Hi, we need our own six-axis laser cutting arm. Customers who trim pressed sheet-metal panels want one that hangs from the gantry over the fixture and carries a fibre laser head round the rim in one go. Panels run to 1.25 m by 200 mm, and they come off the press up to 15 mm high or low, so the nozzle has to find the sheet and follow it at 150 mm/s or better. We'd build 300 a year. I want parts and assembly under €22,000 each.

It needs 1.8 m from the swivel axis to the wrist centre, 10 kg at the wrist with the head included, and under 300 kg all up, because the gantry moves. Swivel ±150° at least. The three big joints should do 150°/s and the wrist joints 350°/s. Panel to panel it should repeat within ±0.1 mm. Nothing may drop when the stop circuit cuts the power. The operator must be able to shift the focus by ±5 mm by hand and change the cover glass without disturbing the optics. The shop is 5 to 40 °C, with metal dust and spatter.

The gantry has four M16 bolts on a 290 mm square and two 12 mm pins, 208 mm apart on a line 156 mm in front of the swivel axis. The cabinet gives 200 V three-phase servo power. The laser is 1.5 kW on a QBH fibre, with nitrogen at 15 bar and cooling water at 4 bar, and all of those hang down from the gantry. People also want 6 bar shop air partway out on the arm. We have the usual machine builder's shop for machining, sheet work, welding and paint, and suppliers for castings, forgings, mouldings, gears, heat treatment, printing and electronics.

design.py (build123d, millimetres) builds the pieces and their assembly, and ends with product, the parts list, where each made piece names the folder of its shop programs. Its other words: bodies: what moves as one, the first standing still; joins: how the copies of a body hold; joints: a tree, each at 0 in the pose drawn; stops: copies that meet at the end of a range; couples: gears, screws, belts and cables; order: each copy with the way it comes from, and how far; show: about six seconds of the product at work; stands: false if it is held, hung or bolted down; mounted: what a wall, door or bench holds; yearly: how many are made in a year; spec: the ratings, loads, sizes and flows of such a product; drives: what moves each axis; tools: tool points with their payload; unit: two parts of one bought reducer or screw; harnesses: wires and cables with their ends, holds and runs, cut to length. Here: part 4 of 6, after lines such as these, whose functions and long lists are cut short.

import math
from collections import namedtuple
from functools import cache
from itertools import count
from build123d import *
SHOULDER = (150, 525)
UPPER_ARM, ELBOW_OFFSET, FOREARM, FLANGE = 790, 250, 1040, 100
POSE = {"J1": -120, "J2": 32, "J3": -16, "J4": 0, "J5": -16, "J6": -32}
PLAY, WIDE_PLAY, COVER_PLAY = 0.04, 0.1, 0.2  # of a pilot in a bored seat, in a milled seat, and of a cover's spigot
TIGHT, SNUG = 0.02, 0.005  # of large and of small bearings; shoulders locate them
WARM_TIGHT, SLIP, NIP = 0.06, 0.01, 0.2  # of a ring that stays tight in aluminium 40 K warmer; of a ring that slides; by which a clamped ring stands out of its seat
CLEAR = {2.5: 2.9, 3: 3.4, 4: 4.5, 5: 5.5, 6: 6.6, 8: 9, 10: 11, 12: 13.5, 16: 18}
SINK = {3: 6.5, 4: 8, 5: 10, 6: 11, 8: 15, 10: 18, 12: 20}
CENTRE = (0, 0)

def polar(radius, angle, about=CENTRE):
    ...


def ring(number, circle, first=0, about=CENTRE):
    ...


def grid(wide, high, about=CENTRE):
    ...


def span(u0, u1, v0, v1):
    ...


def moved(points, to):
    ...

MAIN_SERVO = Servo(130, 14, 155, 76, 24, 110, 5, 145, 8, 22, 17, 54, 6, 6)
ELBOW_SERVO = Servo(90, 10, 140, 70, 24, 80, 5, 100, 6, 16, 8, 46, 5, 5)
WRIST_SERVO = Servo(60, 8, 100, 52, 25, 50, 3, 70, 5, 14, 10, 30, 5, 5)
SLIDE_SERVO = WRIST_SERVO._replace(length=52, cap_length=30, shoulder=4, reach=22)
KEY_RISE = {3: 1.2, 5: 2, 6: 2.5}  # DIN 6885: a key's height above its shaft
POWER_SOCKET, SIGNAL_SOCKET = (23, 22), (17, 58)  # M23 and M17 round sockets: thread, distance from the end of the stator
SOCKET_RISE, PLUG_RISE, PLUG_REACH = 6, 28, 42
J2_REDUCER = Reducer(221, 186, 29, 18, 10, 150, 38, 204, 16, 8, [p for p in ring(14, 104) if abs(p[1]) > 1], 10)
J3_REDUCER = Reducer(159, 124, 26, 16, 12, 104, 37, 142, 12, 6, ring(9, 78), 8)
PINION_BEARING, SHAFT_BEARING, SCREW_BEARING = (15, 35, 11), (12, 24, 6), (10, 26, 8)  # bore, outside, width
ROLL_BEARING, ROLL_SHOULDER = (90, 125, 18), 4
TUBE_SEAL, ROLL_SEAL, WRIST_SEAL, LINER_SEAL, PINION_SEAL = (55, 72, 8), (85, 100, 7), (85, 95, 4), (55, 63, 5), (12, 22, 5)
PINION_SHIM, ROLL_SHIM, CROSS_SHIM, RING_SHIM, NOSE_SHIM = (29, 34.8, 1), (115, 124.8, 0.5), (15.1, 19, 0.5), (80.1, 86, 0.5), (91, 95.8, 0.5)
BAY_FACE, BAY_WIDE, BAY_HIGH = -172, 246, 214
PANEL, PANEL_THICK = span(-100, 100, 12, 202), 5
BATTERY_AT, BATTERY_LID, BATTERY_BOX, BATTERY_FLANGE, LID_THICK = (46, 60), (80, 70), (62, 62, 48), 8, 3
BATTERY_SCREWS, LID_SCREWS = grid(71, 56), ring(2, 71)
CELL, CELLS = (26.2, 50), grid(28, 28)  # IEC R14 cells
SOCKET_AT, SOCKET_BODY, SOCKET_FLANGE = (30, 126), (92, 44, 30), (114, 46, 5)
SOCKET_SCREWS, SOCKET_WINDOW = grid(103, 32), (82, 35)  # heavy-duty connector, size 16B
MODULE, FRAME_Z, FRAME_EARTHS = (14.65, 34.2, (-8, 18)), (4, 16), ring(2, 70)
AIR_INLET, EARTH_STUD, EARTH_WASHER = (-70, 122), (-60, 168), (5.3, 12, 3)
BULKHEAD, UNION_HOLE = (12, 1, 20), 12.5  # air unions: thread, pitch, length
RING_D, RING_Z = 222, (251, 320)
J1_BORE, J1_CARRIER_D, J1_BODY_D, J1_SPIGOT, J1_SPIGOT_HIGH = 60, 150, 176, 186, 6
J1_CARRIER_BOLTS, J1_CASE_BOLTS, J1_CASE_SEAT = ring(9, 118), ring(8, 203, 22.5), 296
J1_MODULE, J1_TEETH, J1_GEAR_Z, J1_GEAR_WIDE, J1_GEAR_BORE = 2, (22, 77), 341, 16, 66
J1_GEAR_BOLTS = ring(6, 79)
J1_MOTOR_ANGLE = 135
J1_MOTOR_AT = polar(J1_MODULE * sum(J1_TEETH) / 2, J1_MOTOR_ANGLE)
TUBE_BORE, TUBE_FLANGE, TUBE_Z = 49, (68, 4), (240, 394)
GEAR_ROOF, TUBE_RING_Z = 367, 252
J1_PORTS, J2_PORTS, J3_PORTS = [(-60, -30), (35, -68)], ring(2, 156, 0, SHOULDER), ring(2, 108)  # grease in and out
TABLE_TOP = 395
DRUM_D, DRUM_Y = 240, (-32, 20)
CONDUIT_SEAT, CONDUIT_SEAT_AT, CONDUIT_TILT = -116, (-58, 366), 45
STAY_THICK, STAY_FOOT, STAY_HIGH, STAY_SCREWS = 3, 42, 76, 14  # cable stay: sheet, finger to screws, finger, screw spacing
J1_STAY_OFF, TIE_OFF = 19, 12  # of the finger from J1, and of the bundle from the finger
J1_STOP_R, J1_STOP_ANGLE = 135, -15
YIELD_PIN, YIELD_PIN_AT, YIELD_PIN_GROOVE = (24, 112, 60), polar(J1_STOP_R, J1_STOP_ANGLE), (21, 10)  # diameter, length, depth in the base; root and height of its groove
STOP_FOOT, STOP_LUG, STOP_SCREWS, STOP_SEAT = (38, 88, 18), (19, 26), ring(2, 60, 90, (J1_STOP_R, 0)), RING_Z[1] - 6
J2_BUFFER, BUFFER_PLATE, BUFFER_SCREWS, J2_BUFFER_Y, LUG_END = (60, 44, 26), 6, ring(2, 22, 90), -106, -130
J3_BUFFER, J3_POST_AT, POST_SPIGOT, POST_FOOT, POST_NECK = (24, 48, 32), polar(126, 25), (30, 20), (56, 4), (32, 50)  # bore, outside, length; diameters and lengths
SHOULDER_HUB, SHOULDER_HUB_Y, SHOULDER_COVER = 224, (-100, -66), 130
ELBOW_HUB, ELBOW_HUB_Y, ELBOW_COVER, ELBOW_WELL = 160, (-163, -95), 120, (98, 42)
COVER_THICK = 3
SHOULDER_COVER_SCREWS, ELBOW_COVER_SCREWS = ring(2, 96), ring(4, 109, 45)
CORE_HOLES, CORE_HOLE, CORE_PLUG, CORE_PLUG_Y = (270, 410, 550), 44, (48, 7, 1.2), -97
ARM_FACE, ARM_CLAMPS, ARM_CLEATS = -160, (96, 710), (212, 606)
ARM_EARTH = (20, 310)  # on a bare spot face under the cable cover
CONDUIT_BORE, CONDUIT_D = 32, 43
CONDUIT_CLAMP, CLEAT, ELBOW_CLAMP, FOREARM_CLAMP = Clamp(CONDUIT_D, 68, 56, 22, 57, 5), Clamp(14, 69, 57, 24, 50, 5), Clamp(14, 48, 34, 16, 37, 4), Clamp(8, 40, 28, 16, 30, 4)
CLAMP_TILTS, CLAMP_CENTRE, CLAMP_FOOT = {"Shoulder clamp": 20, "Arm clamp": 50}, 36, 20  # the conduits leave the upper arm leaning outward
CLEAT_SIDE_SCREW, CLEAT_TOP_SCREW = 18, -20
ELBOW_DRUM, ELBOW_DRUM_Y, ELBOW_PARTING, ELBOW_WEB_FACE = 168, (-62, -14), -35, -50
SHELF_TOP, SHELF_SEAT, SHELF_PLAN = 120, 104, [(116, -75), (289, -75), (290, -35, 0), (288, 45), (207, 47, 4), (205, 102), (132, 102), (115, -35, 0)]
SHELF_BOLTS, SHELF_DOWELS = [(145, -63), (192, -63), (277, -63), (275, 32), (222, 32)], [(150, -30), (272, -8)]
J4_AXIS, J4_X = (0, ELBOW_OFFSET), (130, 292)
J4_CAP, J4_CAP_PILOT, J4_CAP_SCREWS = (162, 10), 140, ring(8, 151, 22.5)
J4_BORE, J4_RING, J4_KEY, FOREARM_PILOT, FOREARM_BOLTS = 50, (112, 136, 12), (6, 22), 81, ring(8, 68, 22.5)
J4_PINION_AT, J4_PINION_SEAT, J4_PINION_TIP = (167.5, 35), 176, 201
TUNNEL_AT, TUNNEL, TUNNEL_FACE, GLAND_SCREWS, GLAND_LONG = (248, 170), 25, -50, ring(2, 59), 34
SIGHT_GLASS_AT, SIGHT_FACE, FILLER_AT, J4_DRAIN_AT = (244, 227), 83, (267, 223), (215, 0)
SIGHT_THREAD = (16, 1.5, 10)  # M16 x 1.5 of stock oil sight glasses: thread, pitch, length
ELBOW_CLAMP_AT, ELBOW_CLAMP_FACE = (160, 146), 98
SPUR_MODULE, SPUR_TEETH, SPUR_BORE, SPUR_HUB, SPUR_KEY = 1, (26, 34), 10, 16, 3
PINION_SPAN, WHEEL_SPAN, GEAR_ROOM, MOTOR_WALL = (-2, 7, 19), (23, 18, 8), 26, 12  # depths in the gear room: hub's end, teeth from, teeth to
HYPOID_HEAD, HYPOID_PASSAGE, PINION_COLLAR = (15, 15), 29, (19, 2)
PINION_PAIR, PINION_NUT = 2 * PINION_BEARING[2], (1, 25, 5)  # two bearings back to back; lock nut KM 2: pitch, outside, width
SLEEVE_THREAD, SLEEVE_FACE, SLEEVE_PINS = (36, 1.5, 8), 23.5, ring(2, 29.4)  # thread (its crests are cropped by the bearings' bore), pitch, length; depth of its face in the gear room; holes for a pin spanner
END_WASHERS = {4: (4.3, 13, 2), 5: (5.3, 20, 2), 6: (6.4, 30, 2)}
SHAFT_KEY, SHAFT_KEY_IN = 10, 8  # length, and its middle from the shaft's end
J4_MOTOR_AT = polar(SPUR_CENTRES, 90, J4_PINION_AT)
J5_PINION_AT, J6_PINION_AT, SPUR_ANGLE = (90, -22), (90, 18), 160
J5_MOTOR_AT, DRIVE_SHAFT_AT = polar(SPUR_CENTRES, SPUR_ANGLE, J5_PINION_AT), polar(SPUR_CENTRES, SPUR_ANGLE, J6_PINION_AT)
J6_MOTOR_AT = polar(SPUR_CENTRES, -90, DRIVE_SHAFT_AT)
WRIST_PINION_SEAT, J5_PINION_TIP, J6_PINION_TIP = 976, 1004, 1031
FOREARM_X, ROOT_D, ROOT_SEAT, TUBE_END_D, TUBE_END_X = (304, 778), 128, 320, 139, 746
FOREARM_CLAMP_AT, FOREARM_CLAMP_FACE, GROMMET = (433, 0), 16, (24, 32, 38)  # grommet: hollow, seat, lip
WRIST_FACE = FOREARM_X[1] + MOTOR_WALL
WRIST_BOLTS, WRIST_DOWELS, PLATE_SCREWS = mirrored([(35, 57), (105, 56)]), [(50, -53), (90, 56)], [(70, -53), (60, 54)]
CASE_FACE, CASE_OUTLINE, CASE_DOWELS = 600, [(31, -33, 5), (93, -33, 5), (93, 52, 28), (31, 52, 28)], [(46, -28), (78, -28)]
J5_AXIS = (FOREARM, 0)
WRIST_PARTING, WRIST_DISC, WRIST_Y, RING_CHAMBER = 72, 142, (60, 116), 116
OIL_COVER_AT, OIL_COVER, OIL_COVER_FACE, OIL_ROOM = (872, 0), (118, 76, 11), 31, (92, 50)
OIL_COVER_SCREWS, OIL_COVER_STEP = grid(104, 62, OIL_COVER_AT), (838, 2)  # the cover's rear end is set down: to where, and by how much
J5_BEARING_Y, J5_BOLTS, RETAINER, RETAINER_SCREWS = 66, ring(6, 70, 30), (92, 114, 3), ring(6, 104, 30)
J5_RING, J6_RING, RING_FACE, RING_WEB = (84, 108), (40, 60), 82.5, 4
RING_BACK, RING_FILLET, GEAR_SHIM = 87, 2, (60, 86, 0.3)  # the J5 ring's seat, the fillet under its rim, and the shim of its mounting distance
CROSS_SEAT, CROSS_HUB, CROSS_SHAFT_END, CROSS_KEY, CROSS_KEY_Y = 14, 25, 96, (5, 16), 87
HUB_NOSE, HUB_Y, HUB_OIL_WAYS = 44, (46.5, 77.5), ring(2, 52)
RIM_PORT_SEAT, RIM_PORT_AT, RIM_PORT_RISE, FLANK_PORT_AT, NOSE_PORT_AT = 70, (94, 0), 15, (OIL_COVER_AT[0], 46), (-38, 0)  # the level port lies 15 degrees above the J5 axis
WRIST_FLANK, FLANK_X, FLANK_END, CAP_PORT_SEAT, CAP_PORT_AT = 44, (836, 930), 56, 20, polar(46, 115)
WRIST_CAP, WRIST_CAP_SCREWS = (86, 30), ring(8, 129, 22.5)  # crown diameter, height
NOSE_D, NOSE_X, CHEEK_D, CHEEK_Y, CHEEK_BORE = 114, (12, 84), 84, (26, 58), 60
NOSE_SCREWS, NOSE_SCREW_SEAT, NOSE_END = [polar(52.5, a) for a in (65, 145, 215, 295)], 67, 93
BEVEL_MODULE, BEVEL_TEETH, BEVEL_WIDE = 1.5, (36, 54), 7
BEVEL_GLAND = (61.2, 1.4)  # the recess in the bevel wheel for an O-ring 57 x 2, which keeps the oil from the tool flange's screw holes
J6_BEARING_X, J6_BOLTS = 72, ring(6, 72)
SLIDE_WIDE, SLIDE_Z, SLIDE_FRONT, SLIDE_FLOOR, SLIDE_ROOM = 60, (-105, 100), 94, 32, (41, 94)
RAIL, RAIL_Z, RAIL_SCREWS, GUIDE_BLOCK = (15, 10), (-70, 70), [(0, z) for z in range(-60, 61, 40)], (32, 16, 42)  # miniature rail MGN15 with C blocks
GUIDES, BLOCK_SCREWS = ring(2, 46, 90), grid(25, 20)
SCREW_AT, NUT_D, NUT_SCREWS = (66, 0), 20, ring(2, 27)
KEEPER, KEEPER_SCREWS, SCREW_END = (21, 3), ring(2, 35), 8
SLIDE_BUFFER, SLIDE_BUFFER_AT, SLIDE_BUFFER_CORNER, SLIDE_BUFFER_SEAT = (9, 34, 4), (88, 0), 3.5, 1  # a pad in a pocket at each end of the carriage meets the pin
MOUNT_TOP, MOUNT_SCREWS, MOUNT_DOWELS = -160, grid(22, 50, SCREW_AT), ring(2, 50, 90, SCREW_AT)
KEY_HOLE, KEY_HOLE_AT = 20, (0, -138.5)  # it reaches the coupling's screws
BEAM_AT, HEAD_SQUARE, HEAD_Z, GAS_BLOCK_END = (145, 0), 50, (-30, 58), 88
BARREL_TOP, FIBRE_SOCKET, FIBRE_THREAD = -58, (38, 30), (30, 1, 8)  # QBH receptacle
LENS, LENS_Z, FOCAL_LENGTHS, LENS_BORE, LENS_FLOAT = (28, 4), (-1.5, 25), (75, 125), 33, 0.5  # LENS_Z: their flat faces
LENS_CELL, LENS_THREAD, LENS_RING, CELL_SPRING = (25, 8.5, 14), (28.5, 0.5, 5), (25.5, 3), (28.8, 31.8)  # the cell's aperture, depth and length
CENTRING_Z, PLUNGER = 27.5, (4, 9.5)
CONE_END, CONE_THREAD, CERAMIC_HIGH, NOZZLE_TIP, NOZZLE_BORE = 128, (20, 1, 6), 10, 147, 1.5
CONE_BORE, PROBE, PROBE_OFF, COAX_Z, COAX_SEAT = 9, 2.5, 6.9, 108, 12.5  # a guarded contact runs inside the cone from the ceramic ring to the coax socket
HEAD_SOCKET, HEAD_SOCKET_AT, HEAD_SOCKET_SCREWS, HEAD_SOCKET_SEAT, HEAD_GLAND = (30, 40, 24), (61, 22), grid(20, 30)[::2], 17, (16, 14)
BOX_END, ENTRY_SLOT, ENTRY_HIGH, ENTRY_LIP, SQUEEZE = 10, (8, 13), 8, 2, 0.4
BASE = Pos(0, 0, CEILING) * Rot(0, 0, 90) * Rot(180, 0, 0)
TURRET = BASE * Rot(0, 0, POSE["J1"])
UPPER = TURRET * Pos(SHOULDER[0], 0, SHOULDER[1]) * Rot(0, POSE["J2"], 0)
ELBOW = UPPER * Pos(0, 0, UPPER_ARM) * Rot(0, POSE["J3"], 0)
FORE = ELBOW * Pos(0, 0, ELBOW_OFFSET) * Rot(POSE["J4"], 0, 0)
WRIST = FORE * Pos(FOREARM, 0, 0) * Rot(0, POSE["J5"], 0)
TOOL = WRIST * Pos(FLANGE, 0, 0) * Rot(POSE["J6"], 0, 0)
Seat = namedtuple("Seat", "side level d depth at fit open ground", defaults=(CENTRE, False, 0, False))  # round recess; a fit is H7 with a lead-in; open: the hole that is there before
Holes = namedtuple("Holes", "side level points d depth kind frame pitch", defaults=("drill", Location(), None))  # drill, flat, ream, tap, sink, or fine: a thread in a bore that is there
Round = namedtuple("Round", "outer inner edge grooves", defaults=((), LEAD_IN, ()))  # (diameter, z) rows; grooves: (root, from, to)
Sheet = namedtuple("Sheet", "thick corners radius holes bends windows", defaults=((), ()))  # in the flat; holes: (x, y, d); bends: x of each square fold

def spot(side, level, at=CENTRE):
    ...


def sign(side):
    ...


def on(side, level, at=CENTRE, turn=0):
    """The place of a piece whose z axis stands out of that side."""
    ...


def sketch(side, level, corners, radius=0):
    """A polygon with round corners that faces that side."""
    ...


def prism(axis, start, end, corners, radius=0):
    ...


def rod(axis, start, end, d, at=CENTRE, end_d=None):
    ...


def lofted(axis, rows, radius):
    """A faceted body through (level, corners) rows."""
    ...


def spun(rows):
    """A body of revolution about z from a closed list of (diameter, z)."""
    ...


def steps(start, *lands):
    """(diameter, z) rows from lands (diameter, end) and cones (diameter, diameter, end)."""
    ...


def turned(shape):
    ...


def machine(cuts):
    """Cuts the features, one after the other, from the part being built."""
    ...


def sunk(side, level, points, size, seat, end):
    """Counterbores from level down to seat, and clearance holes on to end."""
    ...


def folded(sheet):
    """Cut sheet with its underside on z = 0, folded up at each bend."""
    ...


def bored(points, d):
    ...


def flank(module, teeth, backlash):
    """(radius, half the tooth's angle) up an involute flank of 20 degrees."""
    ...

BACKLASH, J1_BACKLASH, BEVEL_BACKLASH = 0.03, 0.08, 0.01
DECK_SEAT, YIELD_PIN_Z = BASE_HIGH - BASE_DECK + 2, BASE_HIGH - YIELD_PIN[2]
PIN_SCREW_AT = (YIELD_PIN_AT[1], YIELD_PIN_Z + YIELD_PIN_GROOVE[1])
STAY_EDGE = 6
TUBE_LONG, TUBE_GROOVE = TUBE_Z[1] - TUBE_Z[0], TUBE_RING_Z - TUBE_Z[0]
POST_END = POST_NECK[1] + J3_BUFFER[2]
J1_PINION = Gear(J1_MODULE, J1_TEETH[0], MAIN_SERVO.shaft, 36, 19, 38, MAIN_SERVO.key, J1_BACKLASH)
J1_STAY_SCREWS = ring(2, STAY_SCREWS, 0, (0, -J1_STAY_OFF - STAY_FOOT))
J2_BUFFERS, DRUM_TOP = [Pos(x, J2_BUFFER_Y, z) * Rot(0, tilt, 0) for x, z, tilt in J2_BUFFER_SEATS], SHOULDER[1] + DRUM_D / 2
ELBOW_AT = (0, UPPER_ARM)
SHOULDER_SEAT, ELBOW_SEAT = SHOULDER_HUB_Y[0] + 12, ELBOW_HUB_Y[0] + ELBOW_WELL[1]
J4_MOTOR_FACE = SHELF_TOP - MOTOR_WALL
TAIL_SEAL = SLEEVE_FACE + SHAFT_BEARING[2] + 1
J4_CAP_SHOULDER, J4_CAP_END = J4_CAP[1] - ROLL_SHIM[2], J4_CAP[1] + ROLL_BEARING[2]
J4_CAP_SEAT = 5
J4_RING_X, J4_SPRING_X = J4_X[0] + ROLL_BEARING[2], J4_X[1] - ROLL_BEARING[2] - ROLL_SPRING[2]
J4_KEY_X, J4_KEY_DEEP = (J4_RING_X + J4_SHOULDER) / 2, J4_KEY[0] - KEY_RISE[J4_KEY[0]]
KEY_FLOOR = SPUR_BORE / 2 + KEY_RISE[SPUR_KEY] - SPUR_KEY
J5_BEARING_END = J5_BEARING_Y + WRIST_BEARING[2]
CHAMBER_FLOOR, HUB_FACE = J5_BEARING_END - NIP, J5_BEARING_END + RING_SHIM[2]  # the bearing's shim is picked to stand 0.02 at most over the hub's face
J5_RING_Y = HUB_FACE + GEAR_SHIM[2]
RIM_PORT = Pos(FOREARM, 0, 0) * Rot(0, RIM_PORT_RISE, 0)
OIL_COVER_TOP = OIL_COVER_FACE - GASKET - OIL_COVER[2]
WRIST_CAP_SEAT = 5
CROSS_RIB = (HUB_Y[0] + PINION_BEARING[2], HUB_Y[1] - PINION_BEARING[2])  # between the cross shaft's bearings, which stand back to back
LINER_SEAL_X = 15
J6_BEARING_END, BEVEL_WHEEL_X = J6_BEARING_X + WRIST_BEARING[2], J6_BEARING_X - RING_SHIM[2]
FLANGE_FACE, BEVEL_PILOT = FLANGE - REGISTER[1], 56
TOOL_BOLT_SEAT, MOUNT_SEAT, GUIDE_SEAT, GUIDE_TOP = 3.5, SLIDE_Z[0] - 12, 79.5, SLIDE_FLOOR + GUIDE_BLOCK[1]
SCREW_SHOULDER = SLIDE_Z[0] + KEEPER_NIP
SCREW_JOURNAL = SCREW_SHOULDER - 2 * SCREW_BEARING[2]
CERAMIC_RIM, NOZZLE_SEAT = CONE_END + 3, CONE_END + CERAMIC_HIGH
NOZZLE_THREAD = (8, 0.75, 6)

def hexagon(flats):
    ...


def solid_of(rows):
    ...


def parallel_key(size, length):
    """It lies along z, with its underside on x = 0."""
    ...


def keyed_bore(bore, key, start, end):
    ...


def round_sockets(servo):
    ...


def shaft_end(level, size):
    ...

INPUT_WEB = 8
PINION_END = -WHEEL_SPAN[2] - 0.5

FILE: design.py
J5_WEB, J6_RING_Y = J5_BEARING_END + RING_WEB, HUB_Y[1] + CROSS_SHIM[2]


def make_j5_ring():
    """Its bore is piloted on the hub, and its back is screwed flat onto it. The body keeps its thickness from the rim to the J6 ring's recess, with the screws sunk in it."""
    (inner, outer), top, recess, rim_back = J5_RING, RING_FACE - 1, J6_RING[1] + 1, J5_WEB - 0.5
    with BuildPart() as gear:
        add(spun([(HUB_NOSE, J5_RING_Y), *steps(J5_RING_Y, (RING_BACK, rim_back), (outer, RING_FACE)), (inner, RING_FACE), (inner - 4, top), (recess, top), (recess, J5_WEB), (HUB_NOSE, J5_WEB)]))
        fillet(gear.edges().filter_by(GeomType.CIRCLE).filter_by_position(Axis.Z, rim_back, rim_back).sort_by(SortBy.RADIUS)[0], RING_FILLET)
        machine([Holes("+z", top, J5_BOLTS, SINK[5], top - J5_WEB, "flat"), Holes("+z", J5_WEB, J5_BOLTS, CLEAR[4], RING_WEB, "flat"), Holes("+z", top, ring(2, 59), 10, top - J5_RING_Y, "flat")])
    return gear.part


def make_j6_ring():
    inner, outer = J6_RING
    with BuildPart() as gear:
        add(solid_of([*steps(J6_RING_Y, (PINION_COLLAR[0], J5_WEB + 0.5), (outer, RING_FACE)), (inner, RING_FACE), (inner, RING_FACE - 1), (CROSS_HUB, RING_FACE - 1), (CROSS_HUB, CROSS_SHAFT_END + 0.5)]))
        add(keyed_bore(CROSS_SEAT, CROSS_KEY[0], J6_RING_Y, CROSS_SHAFT_END + 1), mode=Mode.SUBTRACT)
    return gear.part


def bevel_teeth(teeth, mate):
    """A bevel gear with its apex at the origin: the (diameter, z) rows of its rim, and its tooth gaps, with a tooth on +x."""
    cone, reach = math.atan2(teeth, mate), BEVEL_MODULE * math.hypot(teeth, mate) / 2
    spread, small = teeth / math.cos(cone), 1 - BEVEL_WIDE / reach

    def at(rise, share, angle=0):
        return Vector(*polar(reach * math.sin(cone) + rise * math.cos(cone), angle), reach * math.cos(cone) - rise * math.sin(cone)) * share

    side = [(r - BEVEL_MODULE * spread / 2, 180 / teeth - a / math.cos(cone)) for r, a in flank(BEVEL_MODULE, spread, BEVEL_BACKLASH)[::2]]
    section = [*side, (1.5 * BEVEL_MODULE, 0), *[(rise, -a) for rise, a in side[::-1]]]
    flat = [p * (reach / p.dot(at(0, 1).normalized())) for p in (at(rise, 1, a) for rise, a in section)]
    gap = Solid.make_loft([Wire.make_polygon([p * share for p in flat]) for share in (small - 0.02, 1.02)], ruled=True)
    rim = [at(rise * BEVEL_MODULE, share) for rise, share in ((-1.6, small), (0.95, small), (0.95, 1), (-1.6, 1))]
    return [(2 * p.X, p.Z) for p in rim], [Rot(0, 0, (k + 0.5) * 360 / teeth) * gap for k in range(teeth)]


CROSS_KEY_PLACE = Pos(CROSS_SEAT / 2 + KEY_RISE[CROSS_KEY[0]] - CROSS_KEY[0], 0, CROSS_KEY_Y)


def make_bevel_pinion():
    rim, gaps = bevel_teeth(*BEVEL_TEETH)
    with BuildPart() as gear:
        add(solid_of([*rim, (rim[-1][0] - 6, 45), *steps(45, (PINION_COLLAR[0], HUB_Y[0] - CROSS_SHIM[2]), (PINION_BEARING[0] + SNUG, J6_RING_Y - NIP), (CROSS_SEAT - 0.02, CROSS_SHAFT_END))]))
        add(gaps, mode=Mode.SUBTRACT)
        add(CROSS_KEY_PLACE * parallel_key(*CROSS_KEY), mode=Mode.SUBTRACT)
        machine(shaft_end(CROSS_SHAFT_END, 5))
    return gear.part


BEVEL_WHEEL_HOLES = [Holes("+z", BEVEL_WHEEL_X, J6_BOLTS, 4, 9, "tap")]


def make_bevel_wheel():
    rim, gaps = bevel_teeth(*BEVEL_TEETH[::-1])
    with BuildPart() as gear:
        add(spun([(BEVEL_PILOT, rim[0][1]), *rim, (62, 34), *steps(34, (62, J6_BEARING_X - 12), (WRIST_SEAL[0], BEVEL_WHEEL_X)), (BEVEL_PILOT, BEVEL_WHEEL_X)]))
        add(gaps, mode=Mode.SUBTRACT)
        machine([Seat("+z", BEVEL_WHEEL_X, *BEVEL_GLAND), *BEVEL_WHEEL_HOLES])
    return gear.part


# ---------------------------------------------------------------- bought parts of slide and head
NUT_FLANGE, RAIL_SEAT = 6, 5.5
GUIDE_HOLES = [Holes("+x", GUIDE_TOP, BLOCK_SCREWS, 3, 4.4, "tap")]


def make_ball_screw():
    return solid_of(steps(MOUNT_TOP + SLIDE_SERVO.reach + 1, (SCREW_END - 0.02, SCREW_JOURNAL - 6), (SCREW_BEARING[0], SCREW_SHOULDER), (14, SLIDE_Z[0] + 5), (12, 5)))


def make_slide_buffer():
    with BuildPart() as pad:
        extrude(sketch("+z", 0, grid(*SLIDE_BUFFER[:2]), SLIDE_BUFFER_CORNER), SLIDE_BUFFER[2])
    return pad.part


def make_ball_nut():
    with BuildPart() as nut:
        extrude(sketch("+z", -NUT_FLANGE, grid(34, NUT_D), 6), NUT_FLANGE)
        add(rod("z", 0, 24, NUT_D - PLAY))
        add([rod("z", -NUT_FLANGE, 24, 12.1), *[rod("z", -NUT_FLANGE, 0, CLEAR[3], at) for at in NUT_SCREWS]], mode=Mode.SUBTRACT)
    return nut.part


def make_coupling():
    return turned(Round(steps(0, (27, 21)), steps(0, (SCREW_END - 0.02, 9.5), (SLIDE_SERVO.shaft - 0.02, 21)), grooves=[(20, 7, 8), (20, 13, 14)]))


def make_guide_rail():
    with BuildPart() as rail:
        extrude(sketch("+x", SLIDE_FLOOR, span(-RAIL[0] / 2, RAIL[0] / 2, *RAIL_Z)), RAIL[1])
        add([rod("z", *RAIL_Z, 3, (SLIDE_FLOOR + 7, way * RAIL[0] / 2)) for way in (-1, 1)], mode=Mode.SUBTRACT)
        machine(sunk("+x", SLIDE_FLOOR + RAIL[1], RAIL_SCREWS, 3, SLIDE_FLOOR + RAIL_SEAT, SLIDE_FLOOR))
    return rail.part


def make_guide_block():
    half = GUIDE_BLOCK[2] / 2
    with BuildPart() as block:
        add(prism("x", SLIDE_FLOOR + 4, GUIDE_TOP, grid(GUIDE_BLOCK[0], GUIDE_BLOCK[2])))
        add(prism("x", SLIDE_FLOOR, SLIDE_FLOOR + RAIL[1] + 0.04, grid(RAIL[0] + 0.08, GUIDE_BLOCK[2])), mode=Mode.SUBTRACT)
        add([rod("z", -half, half, 2.92, (SLIDE_FLOOR + 7, way * RAIL[0] / 2)) for way in (-1, 1)])
        machine(GUIDE_HOLES)
    return block.part


def make_fibre_socket():
    d, length = FIBRE_SOCKET
    return turned(Round(steps(-FIBRE_THREAD[2], (FIBRE_THREAD[0], 0), (d + 2, 12), (d - 2, 18), (d, length)), steps(-FIBRE_THREAD[2], (16, 10), (25, length)), 0.8))


def lens(focal):
    """Plano-convex, of fused silica with an index of 1.45."""
    (d, thick), radius = LENS, 0.45 * focal
    crown = Pos(0, 0, thick - math.sqrt(radius ** 2 - (d / 2 - 2) ** 2)) * Solid.make_sphere(radius)
    return rod("z", 0, thick, d - 0.1) + (crown & rod("z", thick - 1, thick + 4, d - 2))


def make_ceramic_ring():
    """Its spigot centres it in the cone, and a pin turns its contact to the probe."""
    with BuildPart() as ceramic:
        add(turned(Round(steps(CONE_END - 3, (CONE_BORE - PLAY, CONE_END), (18, CERAMIC_RIM), (14, NOZZLE_SEAT)), steps(CONE_END - 3, (6, CERAMIC_RIM - 1), (NOZZLE_THREAD[0], NOZZLE_SEAT)), 0.2)))
        add(rod("z", CONE_END - 2, CONE_END, PROBE - 0.2, (0, -PROBE_OFF)))
    return ceramic.part


COAX_STUB, COAX_HIGH = 3.4, 8


def make_coax_socket():
    return prism("z", 0, 3, hexagon(8)) + solid_of(steps(PROBE_OFF + PROBE / 2 - COAX_SEAT, (1.5, -COAX_STUB), (5, 1), (6.3, COAX_HIGH)))


def make_spring_plunger():
    """Its ball is pressed half in."""
    d, length = PLUNGER
    return solid_of(steps(-length, (0.8, 2.2, 0.5 - length), (d, 0))) - prism("z", -2, 0, hexagon(d / 2))


def make_blanking_plug():
    return turned(Round(steps(-6, (KEY_HOLE + NIP, 0), (KEY_HOLE + 3, 1.2)), edge=0.4)) - rod("z", -6, 0, KEY_HOLE - 3)


FITTING_HIGH = 18


def make_push_fitting():
    return prism("z", 0, 8, hexagon(10)) + solid_of(steps(-4, (5, 1), (9.8, FITTING_HIGH))) - solid_of(steps(-4, (2.5, 6), (6, FITTING_HIGH)))


# ---------------------------------------------------------------- bought fittings of the arm
def make_battery_box():
    wide, high, deep = BATTERY_BOX
    with BuildPart() as box:
        extrude(sketch("+z", 0, grid(*BATTERY_LID), 4), BATTERY_FLANGE)
        extrude(sketch("-z", 0, grid(wide, high), 4), deep)
        add([rod("z", BATTERY_FLANGE - CELL[1], BATTERY_FLANGE, CELL[0] + 0.4, at) for at in CELLS], mode=Mode.SUBTRACT)
        machine(BATTERY_BOX_HOLES)
    return box.part


BATTERY_BOX_HOLES = [Holes("+z", BATTERY_FLANGE, BATTERY_SCREWS + LID_SCREWS, 3, BATTERY_FLANGE, "tap")]


def make_battery_lid():
    return folded(Sheet(LID_THICK, grid(*BATTERY_LID), 4, bored(LID_SCREWS, CLEAR[3])))

def make_base_socket():
    wide, high, deep = SOCKET_BODY
    with BuildPart() as socket:
        extrude(sketch("+z", 0, grid(*SOCKET_FLANGE[:2]), 4), SOCKET_FLANGE[2])
        extrude(sketch("+z", 0, grid(wide, high), 4), deep)
        add([prism("z", 16, deep + 4, grid(9, 22, at), 2) for at in ring(2, wide + 7)])  # locking levers
        extrude(sketch("+z", 0, grid(wide - 10, high - 8), 2), deep, mode=Mode.SUBTRACT)
        add([prism("z", *FRAME_Z, grid(wide - 4, high - 4)), *[prism("z", FRAME_Z[0], deep - 1, grid(2, 9, at)) for at in FRAME_EARTHS]])
        add(prism("z", *FRAME_Z, grid(4 * MODULE[0], MODULE[1])), mode=Mode.SUBTRACT)
        machine([Holes("+z", SOCKET_FLANGE[2], SOCKET_SCREWS, CLEAR[4], SOCKET_FLANGE[2], "flat")])
    return socket.part


def socket_module(module):
    wide, high, (rear, face) = module.slots * MODULE[0], *MODULE[1:]
    with BuildPart() as insert:
        extrude(sketch("+z", rear, grid(wide, high), 1), face - rear)
        add(prism("z", FRAME_Z[0] - 3, FRAME_Z[0], grid(wide - 4, high + 1.6)))  # stop lugs
        add(lofted("z", [(FRAME_Z[1], grid(wide - 6, high + 1.2)), (face, grid(wide - 6, high - 0.4))], 0))  # hooks
        with Locations((0, 0, face + 4)), GridLocations((wide - 2) / module.pins[0], (high - 4) / module.pins[1], *module.pins):
            Cylinder(module.pin / 2, 8)
    return insert.part


def make_air_union():
    return prism("z", 0, 6, hexagon(15)) + solid_of(steps(-BULKHEAD[2], (BULKHEAD[0], 1), (13, 22))) - rod("z", -BULKHEAD[2], 22, 6)


def make_union_nut():
    return prism("z", 0, 4, hexagon(17)) - rod("z", 0, 4, BULKHEAD[0])


def make_j2_buffer():
    long, wide, high = J2_BUFFER
    with BuildPart() as pad:
        extrude(sketch("+z", 0, grid(long, wide), 4), high)
        machine(sunk("+z", high, BUFFER_SCREWS, 8, BUFFER_PLATE, 0))
    return pad.part


def make_sight_glass():
    return prism("z", 0, 8, hexagon(22), 1) + rod("z", -SIGHT_THREAD[2], 0, SIGHT_THREAD[0]) - rod("z", 6, 8, 15)


CLEAT_HOLES = [Holes("+x", CLEAT.wide / 2, [(7, CLEAT_SIDE_SCREW)], 6, 11, "tap"), Holes("+z", CLEAT.high, [(CLEAT_TOP_SCREW, 7)], 6, 11, "tap")]


def cable_clamp(clamp, holes=()):
    """A two-part block clamp on z = 0; the bundle runs along y."""
    with BuildPart() as block:
        add(prism("y", -clamp.thick / 2, clamp.thick / 2, span(-clamp.wide / 2, clamp.wide / 2, 0, clamp.high), 3))
        add(rod("y", -clamp.thick, clamp.thick, clamp.bore, (0, clamp.high / 2)), mode=Mode.SUBTRACT)
        machine([*sunk("+z", clamp.high, ring(2, clamp.screws), clamp.screw, clamp.high - clamp.screw - 1, 0), *holes])
    return block.part


def angled_clamp(tilt):
    clamp, leaning = CONDUIT_CLAMP, Pos(0, 0, CLAMP_CENTRE) * Rot(tilt, 0, 0)
    with BuildPart() as block:
        extrude(sketch("+z", 0, grid(clamp.wide + 2, clamp.thick), 2), CLAMP_CENTRE - 2)
        add(leaning * prism("y", -clamp.thick / 2, clamp.thick / 2, grid(clamp.wide, clamp.high), 12))
        add(leaning * rod("y", -clamp.high, clamp.high, clamp.bore), mode=Mode.SUBTRACT)
        machine(sunk("+z", 2 * clamp.high, ring(2, clamp.screws), clamp.screw, CLAMP_FOOT, 0))
    return block.part


def make_conduit_gland():
    with BuildPart() as gland:
        extrude(sketch("+z", 0, grid(72, 36), 8), 6)
        add(turned(Round(steps(1, (36, CONDUIT_D + 5, 7), (CONDUIT_D + 5, GLAND_LONG)), edge=1)))
        add(solid_of(steps(0, (TUNNEL, 8), (CONDUIT_D, GLAND_LONG))), mode=Mode.SUBTRACT)
        machine([Holes("+z", 6, GLAND_SCREWS, CLEAR[5], 6, "flat")])
    return gland.part


def make_grommet():
    hollow, seat, lip = GROMMET
    return turned(Round(steps(-14, (seat, 0), (lip, 3)), edge=1)) - rod("z", -14, 0, hollow)


def entry_grommet(cable):
    """It stands on z = 0, with a lip on each side of the wall; the lead runs along y."""
    wide, high = ENTRY_SLOT
    with BuildPart() as grommet:
        extrude(sketch("+z", 0, grid(wide + 2 * SQUEEZE, BOX_END)), high + SQUEEZE)
        add([prism("z", 0, high + ENTRY_LIP, grid(wide, ENTRY_LIP, at)) for at in ring(2, BOX_END + ENTRY_LIP, 90)])
        add(rod("y", -BOX_END, BOX_END, cable, (0, ENTRY_HIGH)), mode=Mode.SUBTRACT)
    return grommet.part


def head_socket(pins):
    """The receptacle faces +z; the cables leave through the gland along +y. pins: place, diameter and height of each."""
    wide, long, high = HEAD_SOCKET
    with BuildPart() as socket:
        extrude(sketch("+z", 0, grid(wide, long), 4), high)
        add([rod("z", 0, high + 14, POWER_SOCKET[0]), prism("y", 0, long / 2 + HEAD_GLAND[1], moved(hexagon(HEAD_GLAND[0]), (0, high / 2)), 1)])
        add(rod("z", high + 2, high + 14, POWER_SOCKET[0] - 3), mode=Mode.SUBTRACT)
        add([rod("z", high, high + tall, d, at) for at, d, tall in pins])
        machine(sunk("+z", high, [(x, -z) for x, z in HEAD_SOCKET_SCREWS], 4, HEAD_SOCKET_SEAT, 0))
    return socket.part


# ---------------------------------------------------------------- where each copy goes, in the order of assembly
LINKS = {"base": BASE, "turret": TURRET, "upper arm": UPPER, "elbow": ELBOW, "forearm": FORE, "wrist": WRIST, "flange": TOOL, "carriage": TOOL}
# Each shaft that turns in a link: link, side that sets its axis, level and place of its bearing.
SHAFTS = {
    "J1 centre gear": ("turret", "+z", RING_Z[1] - 10, CENTRE), "J1 rotor": ("turret", "+z", TABLE_TOP, J1_MOTOR_AT),
    "J2 rotor": ("turret", "+y", DRUM_Y[1], SHOULDER), "J3 rotor": ("elbow", "+y", ELBOW_DRUM_Y[1], CENTRE),
    "J4 pinion": ("elbow", "+z", J4_PINION_SEAT - 3, J4_PINION_AT), "J4 rotor": ("elbow", "+z", J4_MOTOR_FACE, J4_MOTOR_AT),
    "J5 pinion": ("forearm", "+x", WRIST_PINION_SEAT - 3, J5_PINION_AT), "J5 rotor": ("forearm", "+x", FOREARM_X[1], J5_MOTOR_AT),
    "J6 cross shaft": ("wrist", "+y", J5_BEARING_Y, CENTRE), "J6 pinion": ("forearm", "+x", WRIST_PINION_SEAT - 3, J6_PINION_AT),
    "J6 drive shaft": ("forearm", "+x", FOREARM_X[1] + 6, DRIVE_SHAFT_AT), "J6 rotor": ("forearm", "+x", CASE_FACE - MOTOR_WALL, J6_MOTOR_AT),
    "slide screw": ("flange", "+z", SLIDE_Z[0] - 8, SCREW_AT),
}
FRAMES = LINKS | {name: LINKS[link] for name, (link, *_) in SHAFTS.items()}
PLACES, BODY_OF, JOINS, GROUPS = {}, {}, [], []
HERE = Location()


def back(side):
    return ("-" if side[0] == "+" else "+") + side[1]


def point(body, *local):
    return list((FRAMES[body] * Pos(*local)).position)


def direction(body, *local):
    return list((FRAMES[body] * Pos(*local)).position - FRAMES[body].position)


def copy(piece, body, place=HERE, **joins):
    """A further copy of a piece on a body; joins names the piece whose latest copy it is pressed, glued or clamped to."""
    PLACES.setdefault(piece, []).append(FRAMES[body] * place)
    name = latest(piece)
    BODY_OF[name] = body
    JOINS.extend([name, latest(other), how] for how, other in joins.items())
    return name


def latest(piece):
    return f"{piece}-{len(PLACES[piece])}"


def put(side, travel, *copies):
    return [{"put": list(copies), "from": direction(BODY_OF[copies[0]], *spot(side, sign(side))), "travel": travel}]


def group(name, link, side, travel, *parts):
    """What is built on the bench first, and then put in as one."""
    first, *rest = sum(parts, [])
    GROUPS.append({"group": name, "steps": [{"put": first["put"]}, *rest]})
    return [{"put": ["@" + name], "from": direction(link, *spot(side, sign(side))), "travel": travel}]


def screws(size, length, body, side, level, points, kind="Cap screw", frame=HERE, travel=None):
    names = [copy(f"{kind} M{size}x{length}", body, frame * on(side, level, at)) for at in points]
    way = (frame * Pos(spot(side, sign(side)))).position - frame.position
    return [{"put": names, "from": direction(body, *way), "travel": travel or length + 5}]


def buttons(*where, **more):
    return screws(*where, kind="Button screw", **more)


def dowels(d, length, body, side, floor, points, pressed_in):
    return put(side, length, *[copy(f"Dowel {d}x{length}", body, on(side, floor, at), press=pressed_in) for at in points])


def pin_pair(d, length, body, side, floor, points, pressed_in):
    """A round pin that locates, and a diamond pin that clocks; its lands stand square to the line between them."""
    first, second = [spot(side, floor, at) for at in points]
    return put(side, length, *[copy(f"{kind} {d}x{length}", body, Plane(at, second - first, spot(side, sign(side))).location, press=pressed_in)
                               for kind, at in (("Dowel", first), ("Diamond pin", second))])


def bearing(kind, shaft, housing, side, place, pressed_on=None, pressed_in=None, travel=70):
    """Both rings of a bearing; place is given in the housing's frame."""
    inner = copy(kind + " inner ring", shaft, FRAMES[shaft].inverse() * FRAMES[housing] * place, **({"press": pressed_on} if pressed_on else {}))
    return put(side, travel, inner, copy(kind + " outer ring", housing, place, **({"press": pressed_in} if pressed_in else {})))


def port_plugs(body, side, level, points, frame=HERE):
    return [{"put": [copy("Port plug", body, frame * on(side, level, at)) for at in points], "from": direction(body, *Plane(frame * on(side, level)).z_dir), "travel": 15}]


def earth_screw(body, side, level, at, length=10):
    return put(side, 20, copy("Earth washer", body, on(side, level, at))) + buttons(5, length, body, side, level + sign(side) * EARTH_WASHER[2], [at])


def sealing_ring(size, body, side, place):
    return put(side, 40, copy("O ring " + size, body, place))


def motor(kind, link, rotor, place, rotor_turn=0):
    return put("+z", 1, copy(kind + " stator", link, place), copy(kind + " rotor", rotor, place * Rot(0, 0, rotor_turn)))


def motor_screws(servo, length, link, place):
    return screws(servo.screw, length, link, "-z", -servo.flange, ring(4, servo.circle, 45), frame=place)


def plug_places(servo, place, turn):
    return [place * on("+x", servo.size / 2 + SOCKET_RISE, (0, z), turn) for _, z in round_sockets(servo)]


def plugs(link, places):
    return [{"put": [copy(name, link, at)], "path": [direction(link, *(Plane(at).z_dir * 11)), direction(link, *(Plane(at).x_dir * -120))]}
            for name, at in zip(("Power plug", "Encoder plug"), places)]


def clamp_on(name, clamp, length, link, side, place):
    return put(side, 30, copy(name, link, place)) + screws(clamp.screw, length, link, "+z", clamp.high - clamp.screw - 1, ring(2, clamp.screws), frame=place)


def meshing(turn, toward, teeth, mate):
    """How far a gear stands turned whose mate, turned by turn, sees it in the direction toward."""
    return toward + 180 + 180 / mate - (turn - toward) * teeth / mate


FLIP = Rot(180, 0, 0)


def keyed(body, end):
    """The key near the end of a shaft; end has its z axis out of the shaft."""
    return [{"put": [copy("Key 3x10", body, end * Pos(KEY_FLOOR, 0, -SHAFT_KEY_IN))], "path": [direction(body, *(Plane(end).x_dir * 3)), direction(body, *(Plane(end).z_dir * 30))]}]


def end_screw(body, side, end, size=4, length=10):
    washer = put(side, 20, copy(f"End washer M{size}", body, end))
    return washer + buttons(size, length, body, "+z", END_WASHERS[size][2], [CENTRE], frame=end)


def spur_pinion(body, side, room, piece="Spur pinion", screw=(WRIST_SERVO.end_screw, 12)):
    """room: the place of the shaft in the face of a gear room, z into the room."""
    return put(side, 30, copy(piece, body, room * Pos(0, 0, PINION_SPAN[0]))) + end_screw(body, side, room * Pos(0, 0, PINION_SPAN[2]), *screw)


def spur_wheel(body, side, room):
    return put(back(side), 40, copy("Spur wheel", body, room * Pos(0, 0, WHEEL_SPAN[0]) * FLIP)) + end_screw(body, back(side), room * Pos(0, 0, WHEEL_SPAN[2]) * FLIP)


def pinion_shaft(axis, link, holder, side, face, at, seat, turn):
    """A hypoid pinion, located at its head by a locked pair of bearings. The sleeve's seal parts the oil bath from the greased spur gears; a long pinion's tail floats in a third bearing."""
    body, room, shaft, rear, long = axis + " pinion", on(side, face, at, turn), axis + " hypoid pinion", back(side), holder == "Wrist sleeve"
    return (group(body, link, rear, seat - face + 70, put(side, 1, copy(shaft, body, room * FLIP)),
                  *[bearing("Pinion bearing" if long else "Sealed pinion bearing", body, link, rear, on(side, seat - k * PINION_BEARING[2], at), shaft, travel=seat - face) for k in (1, 2)],
                  put(rear, seat - face, copy("Pinion nut", body, on(rear, seat - PINION_PAIR, at))), put(side, 70, copy("Pinion shim", link, on(side, seat, at))))
            + group(axis + " sleeve", link, rear, seat - face, put(side, 1, copy(holder, link, room)),
                    put(rear, 20, copy("Pinion seal", link, room * Pos(0, 0, TAIL_SEAL if long else SLEEVE_FACE), press=holder)),
                    bearing("Shaft bearing", body, link, rear, room * Pos(0, 0, SLEEVE_FACE), pressed_in=holder) if long else [])
            + keyed(body, room * FLIP * Pos(0, 0, PINION_END)))


def roll_cap(name, side, face):
    place = on(back(side), face + sign(side) * J4_CAP[1], J4_AXIS)
    return (group(name, "elbow", side, 60, put(side, 1, copy("J4 cap", "elbow", place)), put(side, 20, copy("J4 seal", "elbow", place, press="J4 cap")),
                  put(back(side), 30, copy("J4 shim", "elbow", place * Pos(0, 0, J4_CAP_SHOULDER))),
                  bearing("J4 bearing", "forearm", "elbow", back(side), place * Pos(0, 0, J4_CAP[1]), pressed_in="J4 cap"),
                  sealing_ring("134x2", "elbow", back(side), place * Pos(0, 0, 16.5)))
            + screws(5, 16, "elbow", "-z", J4_CAP_SEAT, J4_CAP_SCREWS, frame=place))


def lens_cell(cell, glass, side, mouth):
    """A lens in its cell, behind a threaded ring; side: the way into the cell."""
    place, (_, deep, _) = on(side, mouth, BEAM_AT), LENS_CELL
    return group(cell.lower(), "carriage", "-z", 70, put(side, 1, copy(cell, "carriage", place)), put(back(side), 15, copy(glass, "carriage", place * Pos(0, 0, deep) * FLIP)),
                 put(back(side), 10, copy("Lens ring", "carriage", place * Pos(0, 0, deep - LENS[1] - LENS_RING[1]))))


def geared_motor(axis, kind, servo, link, place, reducer, seal):
    """A motor with the input gear of its reducer."""
    rotor = axis + " rotor"
    return group(axis + " motor", link, "+y", 90, motor(kind, link, rotor, place), sealing_ring(seal, link, "-y", place * Pos(0, 0, 2.6)),
                 put("-y", 40, copy(axis + " input gear", rotor, place * Pos(0, 0, reducer))), screws(servo.end_screw, 20, rotor, "+z", servo.reach + INPUT_WEB, [CENTRE], frame=place))


def main_reducer(axis, r, link, arm, place, seal, length):
    unit = put("-y", 1, copy(axis + " reducer case", link, place), copy(axis + " reducer carrier", "upper arm", arm))
    return (group(axis + " reducer", link, "-y", 60, unit, sealing_ring(seal, link, "+y", place * Pos(0, 0, -6.5)))
            + screws(r.screw, length, link, "+z", r.flange, ring(r.bolts, r.circle), frame=place))


PANEL_PLACE = Plane((BAY_FACE - PANEL_THICK, 0, 0), (0, 1, 0), (1, 0, 0)).location
PANEL_FRONT = BAY_FACE - PANEL_THICK
J1_MOTOR = on("-z", TABLE_TOP, J1_MOTOR_AT, 90 - J1_MOTOR_ANGLE)
J1_ROTOR_TURN = J1_MOTOR_ANGLE - 90 - meshing(0, J1_MOTOR_ANGLE, *J1_TEETH[::-1])
J2_MOTOR, J3_MOTOR = on("-y", DRUM_Y[1], SHOULDER, -90), on("-y", ELBOW_DRUM_Y[1], CENTRE, 90)
J4_MOTOR, J5_MOTOR = on("+z", J4_MOTOR_FACE, J4_MOTOR_AT, 180), on("+x", FOREARM_X[1], J5_MOTOR_AT, 180)
J6_MOTOR, SLIDE_MOTOR = on("+x", CASE_FACE - MOTOR_WALL, J6_MOTOR_AT, 180), on("+z", MOUNT_TOP, SCREW_AT, 90)
J1_PLUGS, J2_PLUGS, J3_PLUGS = plug_places(MAIN_SERVO, J1_MOTOR, 0), plug_places(MAIN_SERVO, J2_MOTOR, 180), plug_places(ELBOW_SERVO, J3_MOTOR, 180)
J4_WHEEL_TURN, WRIST_WHEEL_TURN = meshing(180, -90, *SPUR_TEETH), meshing(180, SPUR_ANGLE - 180, *SPUR_TEETH)
J6_ROTOR_TURN = meshing(180, -90, *SPUR_TEETH[::-1])
TURRET_CLAMP = on("-x", CONDUIT_SEAT, CONDUIT_SEAT_AT, 90 - CONDUIT_TILT)
J1_STAY = on("+z", TABLE_TOP, CENTRE, 90) * Pos(-J1_STAY_OFF - STAY_FOOT - STAY_EDGE, 0, 0)
CROSS_SHAFT = on("+y", 0, CENTRE, 180 / BEVEL_TEETH[0] - POSE["J6"] * BEVEL_TEETH[1] / BEVEL_TEETH[0])
BEAM = Pos(*BEAM_AT, 0)
STOP_PLACE, POST_PLACE = Rot(0, 0, J1_STOP_ANGLE + 180), on("-y", ELBOW_WEB_FACE, J3_POST_AT)

SWIVEL_STEPS = [
    [{"put": [copy("Base", "base")]}],
    group("cable tube", "base", "+z", 30, put("+z", 1, copy("Cable tube", "base", on("+z", TUBE_Z[0]))), put("+z", TUBE_LONG, copy("O ring 56x2", "base", on("+z", TUBE_RING_Z)))),
    put("+z", 70, copy("Yield pin", "base", on("+z", YIELD_PIN_Z, YIELD_PIN_AT))), screws(6, 16, "base", "+x", YIELD_PIN_AT[0] + YIELD_PIN_GROOVE[0] / 2 + 16, [PIN_SCREW_AT], "Set screw"),
    group("turret", "base", "+z", 170,
          put("+z", 1, copy("J1 reducer case", "turret"), copy("J1 reducer carrier", "base"), copy("J1 reducer sleeve", "J1 centre gear")),
          sealing_ring("180x2", "turret", "+z", on("+z", RING_Z[1] + J1_SPIGOT_HIGH / 2)),
          put("+z", 30, copy("Centre gear", "J1 centre gear", on("+z", J1_GEAR_Z))), screws(5, 25, "J1 centre gear", "+z", J1_GEAR_Z + J1_GEAR_WIDE, J1_GEAR_BOLTS),
          group("sealed turret", "turret", "+z", 60, put("+z", 1, copy("Turret", "turret")), put("-z", 70, copy("Tube seal", "turret", on("-z", GEAR_ROOF + TUBE_SEAL[2]), press="Turret"))),
          screws(8, 40, "turret", "-z", J1_CASE_SEAT, J1_CASE_BOLTS, travel=100),
          put("-z", 80, copy("Stop block", "turret", STOP_PLACE)), screws(12, 25, "turret", "-z", STOP_SEAT, STOP_SCREWS, frame=STOP_PLACE, travel=100),
          port_plugs("turret", "+z", TABLE_TOP, J1_PORTS), port_plugs("turret", "+y", DRUM_Y[1], J2_PORTS)),
    screws(10, 35, "base", "-z", DECK_SEAT, J1_CARRIER_BOLTS, travel=270),
    group("J1 motor", "turret", "+z", 80, motor("Main motor", "turret", "J1 rotor", J1_MOTOR, J1_ROTOR_TURN), sealing_ring("105x2", "turret", "-z", J1_MOTOR * Pos(0, 0, 2.6)),
          put("-z", 50, copy("J1 pinion", "J1 rotor", J1_MOTOR * Pos(0, 0, MAIN_SERVO.shoulder) * Rot(0, 0, J1_ROTOR_TURN))),
          end_screw("J1 rotor", "-z", J1_MOTOR * Pos(0, 0, MAIN_SERVO.shoulder + J1_PINION.end), 6, 16)),
    motor_screws(MAIN_SERVO, 25, "turret", J1_MOTOR), plugs("turret", J1_PLUGS),
    *[put("-y", 60, copy("J2 buffer", "turret", seat)) + screws(8, 25, "turret", "+z", BUFFER_PLATE, BUFFER_SCREWS, frame=seat) for seat in J2_BUFFERS],
    put("+z", 30, copy("Cable stay", "turret", J1_STAY)), buttons(4, 10, "turret", "+z", TABLE_TOP + STAY_THICK, J1_STAY_SCREWS),
    clamp_on("Conduit clamp", CONDUIT_CLAMP, 60, "turret", "-x", TURRET_CLAMP),
]
SHOULDER_STEPS = [
    main_reducer("J2", J2_REDUCER, "turret", on("-y", DRUM_Y[0]), on("-y", DRUM_Y[0], SHOULDER), "180x2", 35),
    geared_motor("J2", "Main motor", MAIN_SERVO, "turret", J2_MOTOR, DRUM_Y[1] - DRUM_Y[0], "105x2"),
    motor_screws(MAIN_SERVO, 25, "turret", J2_MOTOR), plugs("turret", J2_PLUGS),
    put("-y", 80, copy("Upper arm", "upper arm")), screws(10, 35, "upper arm", "-y", SHOULDER_SEAT, J2_REDUCER.hub_bolts, travel=60),
    put("-y", 70, copy("Shoulder cover", "upper arm", on("-y", SHOULDER_HUB_Y[0]))), buttons(10, 16, "upper arm", "-y", SHOULDER_HUB_Y[0] - COVER_THICK, SHOULDER_COVER_SCREWS + [CENTRE]),
    put("+y", 20, *[copy("Core plug", "upper arm", on("+y", CORE_PLUG_Y, (0, z)), glue="Upper arm") for z in CORE_HOLES]),
    *[clamp_on("Cable cleat", CLEAT, 60, "upper arm", "-y", on("-y", ARM_FACE, (0, z))) for z in ARM_CLEATS],
    earth_screw("upper arm", "-y", ARM_FACE, ARM_EARTH),
]
ELBOW_STEPS = [
    group("elbow", "elbow", "+y", 80, put("+z", 1, copy("Elbow casing", "elbow")), port_plugs("elbow", "+y", ELBOW_DRUM_Y[1], J3_PORTS),
          main_reducer("J3", J3_REDUCER, "elbow", on("-y", ELBOW_DRUM_Y[0], ELBOW_AT), on("-y", ELBOW_DRUM_Y[0]), "118x2", 30),
          geared_motor("J3", "Elbow motor", ELBOW_SERVO, "elbow", J3_MOTOR, ELBOW_DRUM_Y[1] - ELBOW_DRUM_Y[0], "75x2"),
          motor_screws(ELBOW_SERVO, 20, "elbow", J3_MOTOR), plugs("elbow", J3_PLUGS),
          pin_pair(6, 20, "elbow", "+z", SHELF_TOP - 10, SHELF_DOWELS, "Elbow casing"),
          group("J4 gearbox", "elbow", "+z", 40, put("+z", 1, copy("J4 housing", "elbow")),
                pinion_shaft("J4", "elbow", "J4 sleeve", "+z", SHELF_TOP, J4_PINION_AT, J4_PINION_SEAT, J4_WHEEL_TURN),
                spur_wheel("J4 pinion", "+z", on("+z", SHELF_TOP, J4_PINION_AT, J4_WHEEL_TURN)), roll_cap("front cap", "+x", J4_X[1]),
                group("J4 shaft", "elbow", "-x", 200, put("+x", 1, copy("J4 shaft", "forearm", on("+x", 0))), put("+x", 50, copy("J4 spring", "forearm", on("+x", J4_SPRING_X))),
                      put("+y", 10, copy("Key 6x22", "forearm", on("+x", J4_KEY_X, (ROLL_BEARING[0] / 2 - J4_KEY_DEEP, 0)))), put("-x", 60, copy("J4 hypoid ring", "forearm", on("+x", 0), press="J4 shaft"))),
                roll_cap("rear cap", "-x", J4_X[0]),
                put("+y", 20, copy("Sight glass", "elbow", on("+y", SIGHT_FACE, SIGHT_GLASS_AT))), port_plugs("elbow", "+y", SIGHT_FACE, [FILLER_AT]),
                port_plugs("elbow", "+z", ELBOW_OFFSET + SIGHT_FACE, [J4_DRAIN_AT])),
          screws(8, 30, "elbow", "-z", SHELF_SEAT, SHELF_BOLTS),
          group("J4 motor", "elbow", "-z", 50, motor("Wrist motor", "elbow", "J4 rotor", J4_MOTOR), spur_pinion("J4 rotor", "+z", J4_MOTOR * Pos(0, 0, MOTOR_WALL))),
          motor_screws(WRIST_SERVO, 16, "elbow", J4_MOTOR),
          put("-y", 40, copy("Stop post", "elbow", POST_PLACE)), screws(12, 40, "elbow", "+y", ELBOW_DRUM_Y[1], [J3_POST_AT]),
          put("-y", 40, copy("J3 buffer", "elbow", POST_PLACE * Pos(0, 0, POST_NECK[1]))), end_screw("elbow", "-y", POST_PLACE * Pos(0, 0, POST_END), 6, 16)),
    screws(8, 35, "upper arm", "-y", ELBOW_SEAT, moved(J3_REDUCER.hub_bolts, ELBOW_AT), travel=90),
    put("-y", 70, copy("Elbow cover", "upper arm", on("-y", ELBOW_HUB_Y[0], ELBOW_AT))), buttons(4, 10, "upper arm", "-y", ELBOW_HUB_Y[0] - COVER_THICK, moved(ELBOW_COVER_SCREWS, ELBOW_AT)),
    put("-y", 30, *[copy(name, "upper arm", on("-y", ARM_FACE, (0, z), turn)) for name, z, turn in zip(CLAMP_TILTS, ARM_CLAMPS, (180, 0))]),
    screws(5, 30, "upper arm", "-y", ARM_FACE - CLAMP_FOOT, [at for z in ARM_CLAMPS for at in ring(2, CONDUIT_CLAMP.screws, 0, (0, z))], travel=70),
    put("-y", 50, copy("Conduit gland", "elbow", on("-y", TUNNEL_FACE, TUNNEL_AT))), screws(5, 16, "elbow", "-y", TUNNEL_FACE - 6, moved(GLAND_SCREWS, TUNNEL_AT)),
    clamp_on("Elbow clamp", ELBOW_CLAMP, 35, "elbow", "+y", on("+y", ELBOW_CLAMP_FACE, ELBOW_CLAMP_AT, 90)),
    put("+x", 30, copy("Forearm", "forearm")),  # its screws go in between collar and rib, where a ratchet with an extension reaches them
    [{"put": [copy("Cap screw M8x25", "forearm", on("+x", ROOT_SEAT, at)) for at in FOREARM_BOLTS], "path": [direction("forearm", 88, 0, 0), direction("forearm", 0, -120, 0)]}],
    clamp_on("Forearm clamp", FOREARM_CLAMP, 30, "forearm", "-y", on("-y", FOREARM_CLAMP_FACE, FOREARM_CLAMP_AT, 90)),
    put("+x", 20, copy("Grommet", "forearm", on("+x", FOREARM_X[1]), press="Forearm")),
]
FRONT_ROOM, REAR_ROOM = on("+x", WRIST_FACE, DRIVE_SHAFT_AT, 180), on("+x", CASE_FACE, DRIVE_SHAFT_AT, 180)
WRIST_STEPS = [
    group("wrist", "forearm", "+x", 340, put("+x", 1, copy("Wrist housing", "forearm")),
          put("-y", 40, copy("Wrist seal", "forearm", on("+y", WRIST_Y[0], J5_AXIS), press="Wrist housing")),
          bearing("Wrist bearing", "wrist", "forearm", "+y", on("+y", J5_BEARING_Y, J5_AXIS)),
          put("+y", 60, copy("J5 retainer", "forearm", on("+y", J5_BEARING_END, J5_AXIS))),
          screws(3, 10, "forearm", "+y", J5_BEARING_END + RETAINER[2], moved(RETAINER_SCREWS, J5_AXIS), "Countersunk screw", travel=60),

          group("wrist body", "wrist", "-y", 80, put("+x", 1, copy("Wrist body", "wrist")), put("+x", 80, copy("Liner seal", "wrist", on("+x", LINER_SEAL_X), press="Wrist body")),
                group("tool flange", "wrist", "+x", 90, put("+x", 1, copy("Tool flange", "flange", on("+x", -FLANGE))),
                      put("+x", 30, copy("Nose cap", "wrist", on("+x", 0))), put("+x", 20, copy("Wrist seal", "wrist", on("-x", NOSE_END), press="Nose cap")),
                      put("-x", 80, copy("Nose shim", "wrist", on("+x", J6_BEARING_END))), bearing("Wrist bearing", "flange", "wrist", "-x", on("+x", J6_BEARING_X)),
                      put("-x", 70, copy("Ring shim", "flange", on("+x", BEVEL_WHEEL_X - FLANGE))),
                      put("-x", 70, copy("O ring 57x2", "flange", on("+x", BEVEL_WHEEL_X + (NIP - BEVEL_GLAND[1]) / 2 - FLANGE))),
                      put("-x", 70, copy("Bevel wheel", "flange", on("+x", -FLANGE))), screws(4, 25, "flange", "+x", FLANGE_FACE - 5 - FLANGE, J6_BOLTS)),
                screws(4, 25, "wrist", "-x", NOSE_SCREW_SEAT, NOSE_SCREWS),
                group("J5 hub", "wrist", "+y", 40, put("+y", 1, copy("J5 hub", "wrist", on("+y", 0))),
                      group("cross shaft", "wrist", "-y", 60, put("+y", 1, copy("Bevel pinion", "J6 cross shaft", CROSS_SHAFT)),
                            put("+y", 60, copy("Cross shim", "J6 cross shaft", on("-y", HUB_Y[0]))), bearing("Pinion bearing", "J6 cross shaft", "wrist", "+y", on("+y", HUB_Y[0]), "Bevel pinion", "J5 hub"),
                            put("+y", 50, copy("Cross spacer", "J6 cross shaft", on("+y", CROSS_RIB[0])))),
                      bearing("Pinion bearing", "J6 cross shaft", "wrist", "+y", on("+y", CROSS_RIB[1]), "Bevel pinion", "J5 hub"), put("+y", 30, copy("Cross shim", "J6 cross shaft", on("+y", HUB_Y[1]))),
                      [{"put": [copy("Key 5x16", "J6 cross shaft", CROSS_SHAFT * CROSS_KEY_PLACE)], "from": direction("wrist", *Plane(CROSS_SHAFT).x_dir), "travel": 6}])),
          put("+y", 60, copy("Ring shim", "wrist", on("+y", J5_BEARING_END))), put("+y", 60, copy("J5 shim", "wrist", on("+y", HUB_FACE))),
          put("+y", 60, copy("J5 hypoid ring", "wrist", on("+y", 0))), screws(4, 30, "wrist", "+y", J5_WEB, J5_BOLTS, travel=80),
          put("+y", 60, copy("J6 hypoid ring", "J6 cross shaft", CROSS_SHAFT, glue="Bevel pinion")), end_screw("J6 cross shaft", "+y", CROSS_SHAFT * Pos(0, 0, CROSS_SHAFT_END + 0.5), 5, 12),
          *[pinion_shaft(axis, "forearm", "Wrist sleeve", "+x", WRIST_FACE, at, WRIST_PINION_SEAT, WRIST_WHEEL_TURN) for axis, at in (("J5", J5_PINION_AT), ("J6", J6_PINION_AT))],
          *[spur_wheel(axis + " pinion", "+x", on("+x", WRIST_FACE, at, WRIST_WHEEL_TURN)) for axis, at in (("J5", J5_PINION_AT), ("J6", J6_PINION_AT))],
          group("wrist cap", "forearm", "+y", 20, put("+y", 1, copy("Wrist cap", "forearm", on("+y", WRIST_Y[1], J5_AXIS))), sealing_ring("110x2", "forearm", "-y", on("+y", WRIST_Y[1] - 3.5, J5_AXIS))),
          screws(4, 12, "forearm", "+y", WRIST_Y[1] + WRIST_CAP_SEAT, moved(WRIST_CAP_SCREWS, J5_AXIS), travel=30), port_plugs("forearm", "-z", -WRIST_FLANK, [FLANK_PORT_AT]),
          put("+y", 15, copy("Port plug", "forearm", on("+y", WRIST_Y[1], J5_AXIS) * on("+z", CAP_PORT_SEAT, CAP_PORT_AT))),
          port_plugs("forearm", "+x", RIM_PORT_SEAT, [RIM_PORT_AT], RIM_PORT), port_plugs("wrist", "-x", NOSE_X[0], [NOSE_PORT_AT]),
          put("-y", 20, copy("Oil gasket", "forearm", on("-y", OIL_COVER_FACE))), put("-y", 20, copy("Oil cover", "forearm")), screws(4, 16, "forearm", "-y", OIL_COVER_TOP + 4.5, OIL_COVER_SCREWS),
          pin_pair(5, 28, "forearm", "-x", WRIST_FACE + 8, WRIST_DOWELS, "Wrist housing"),
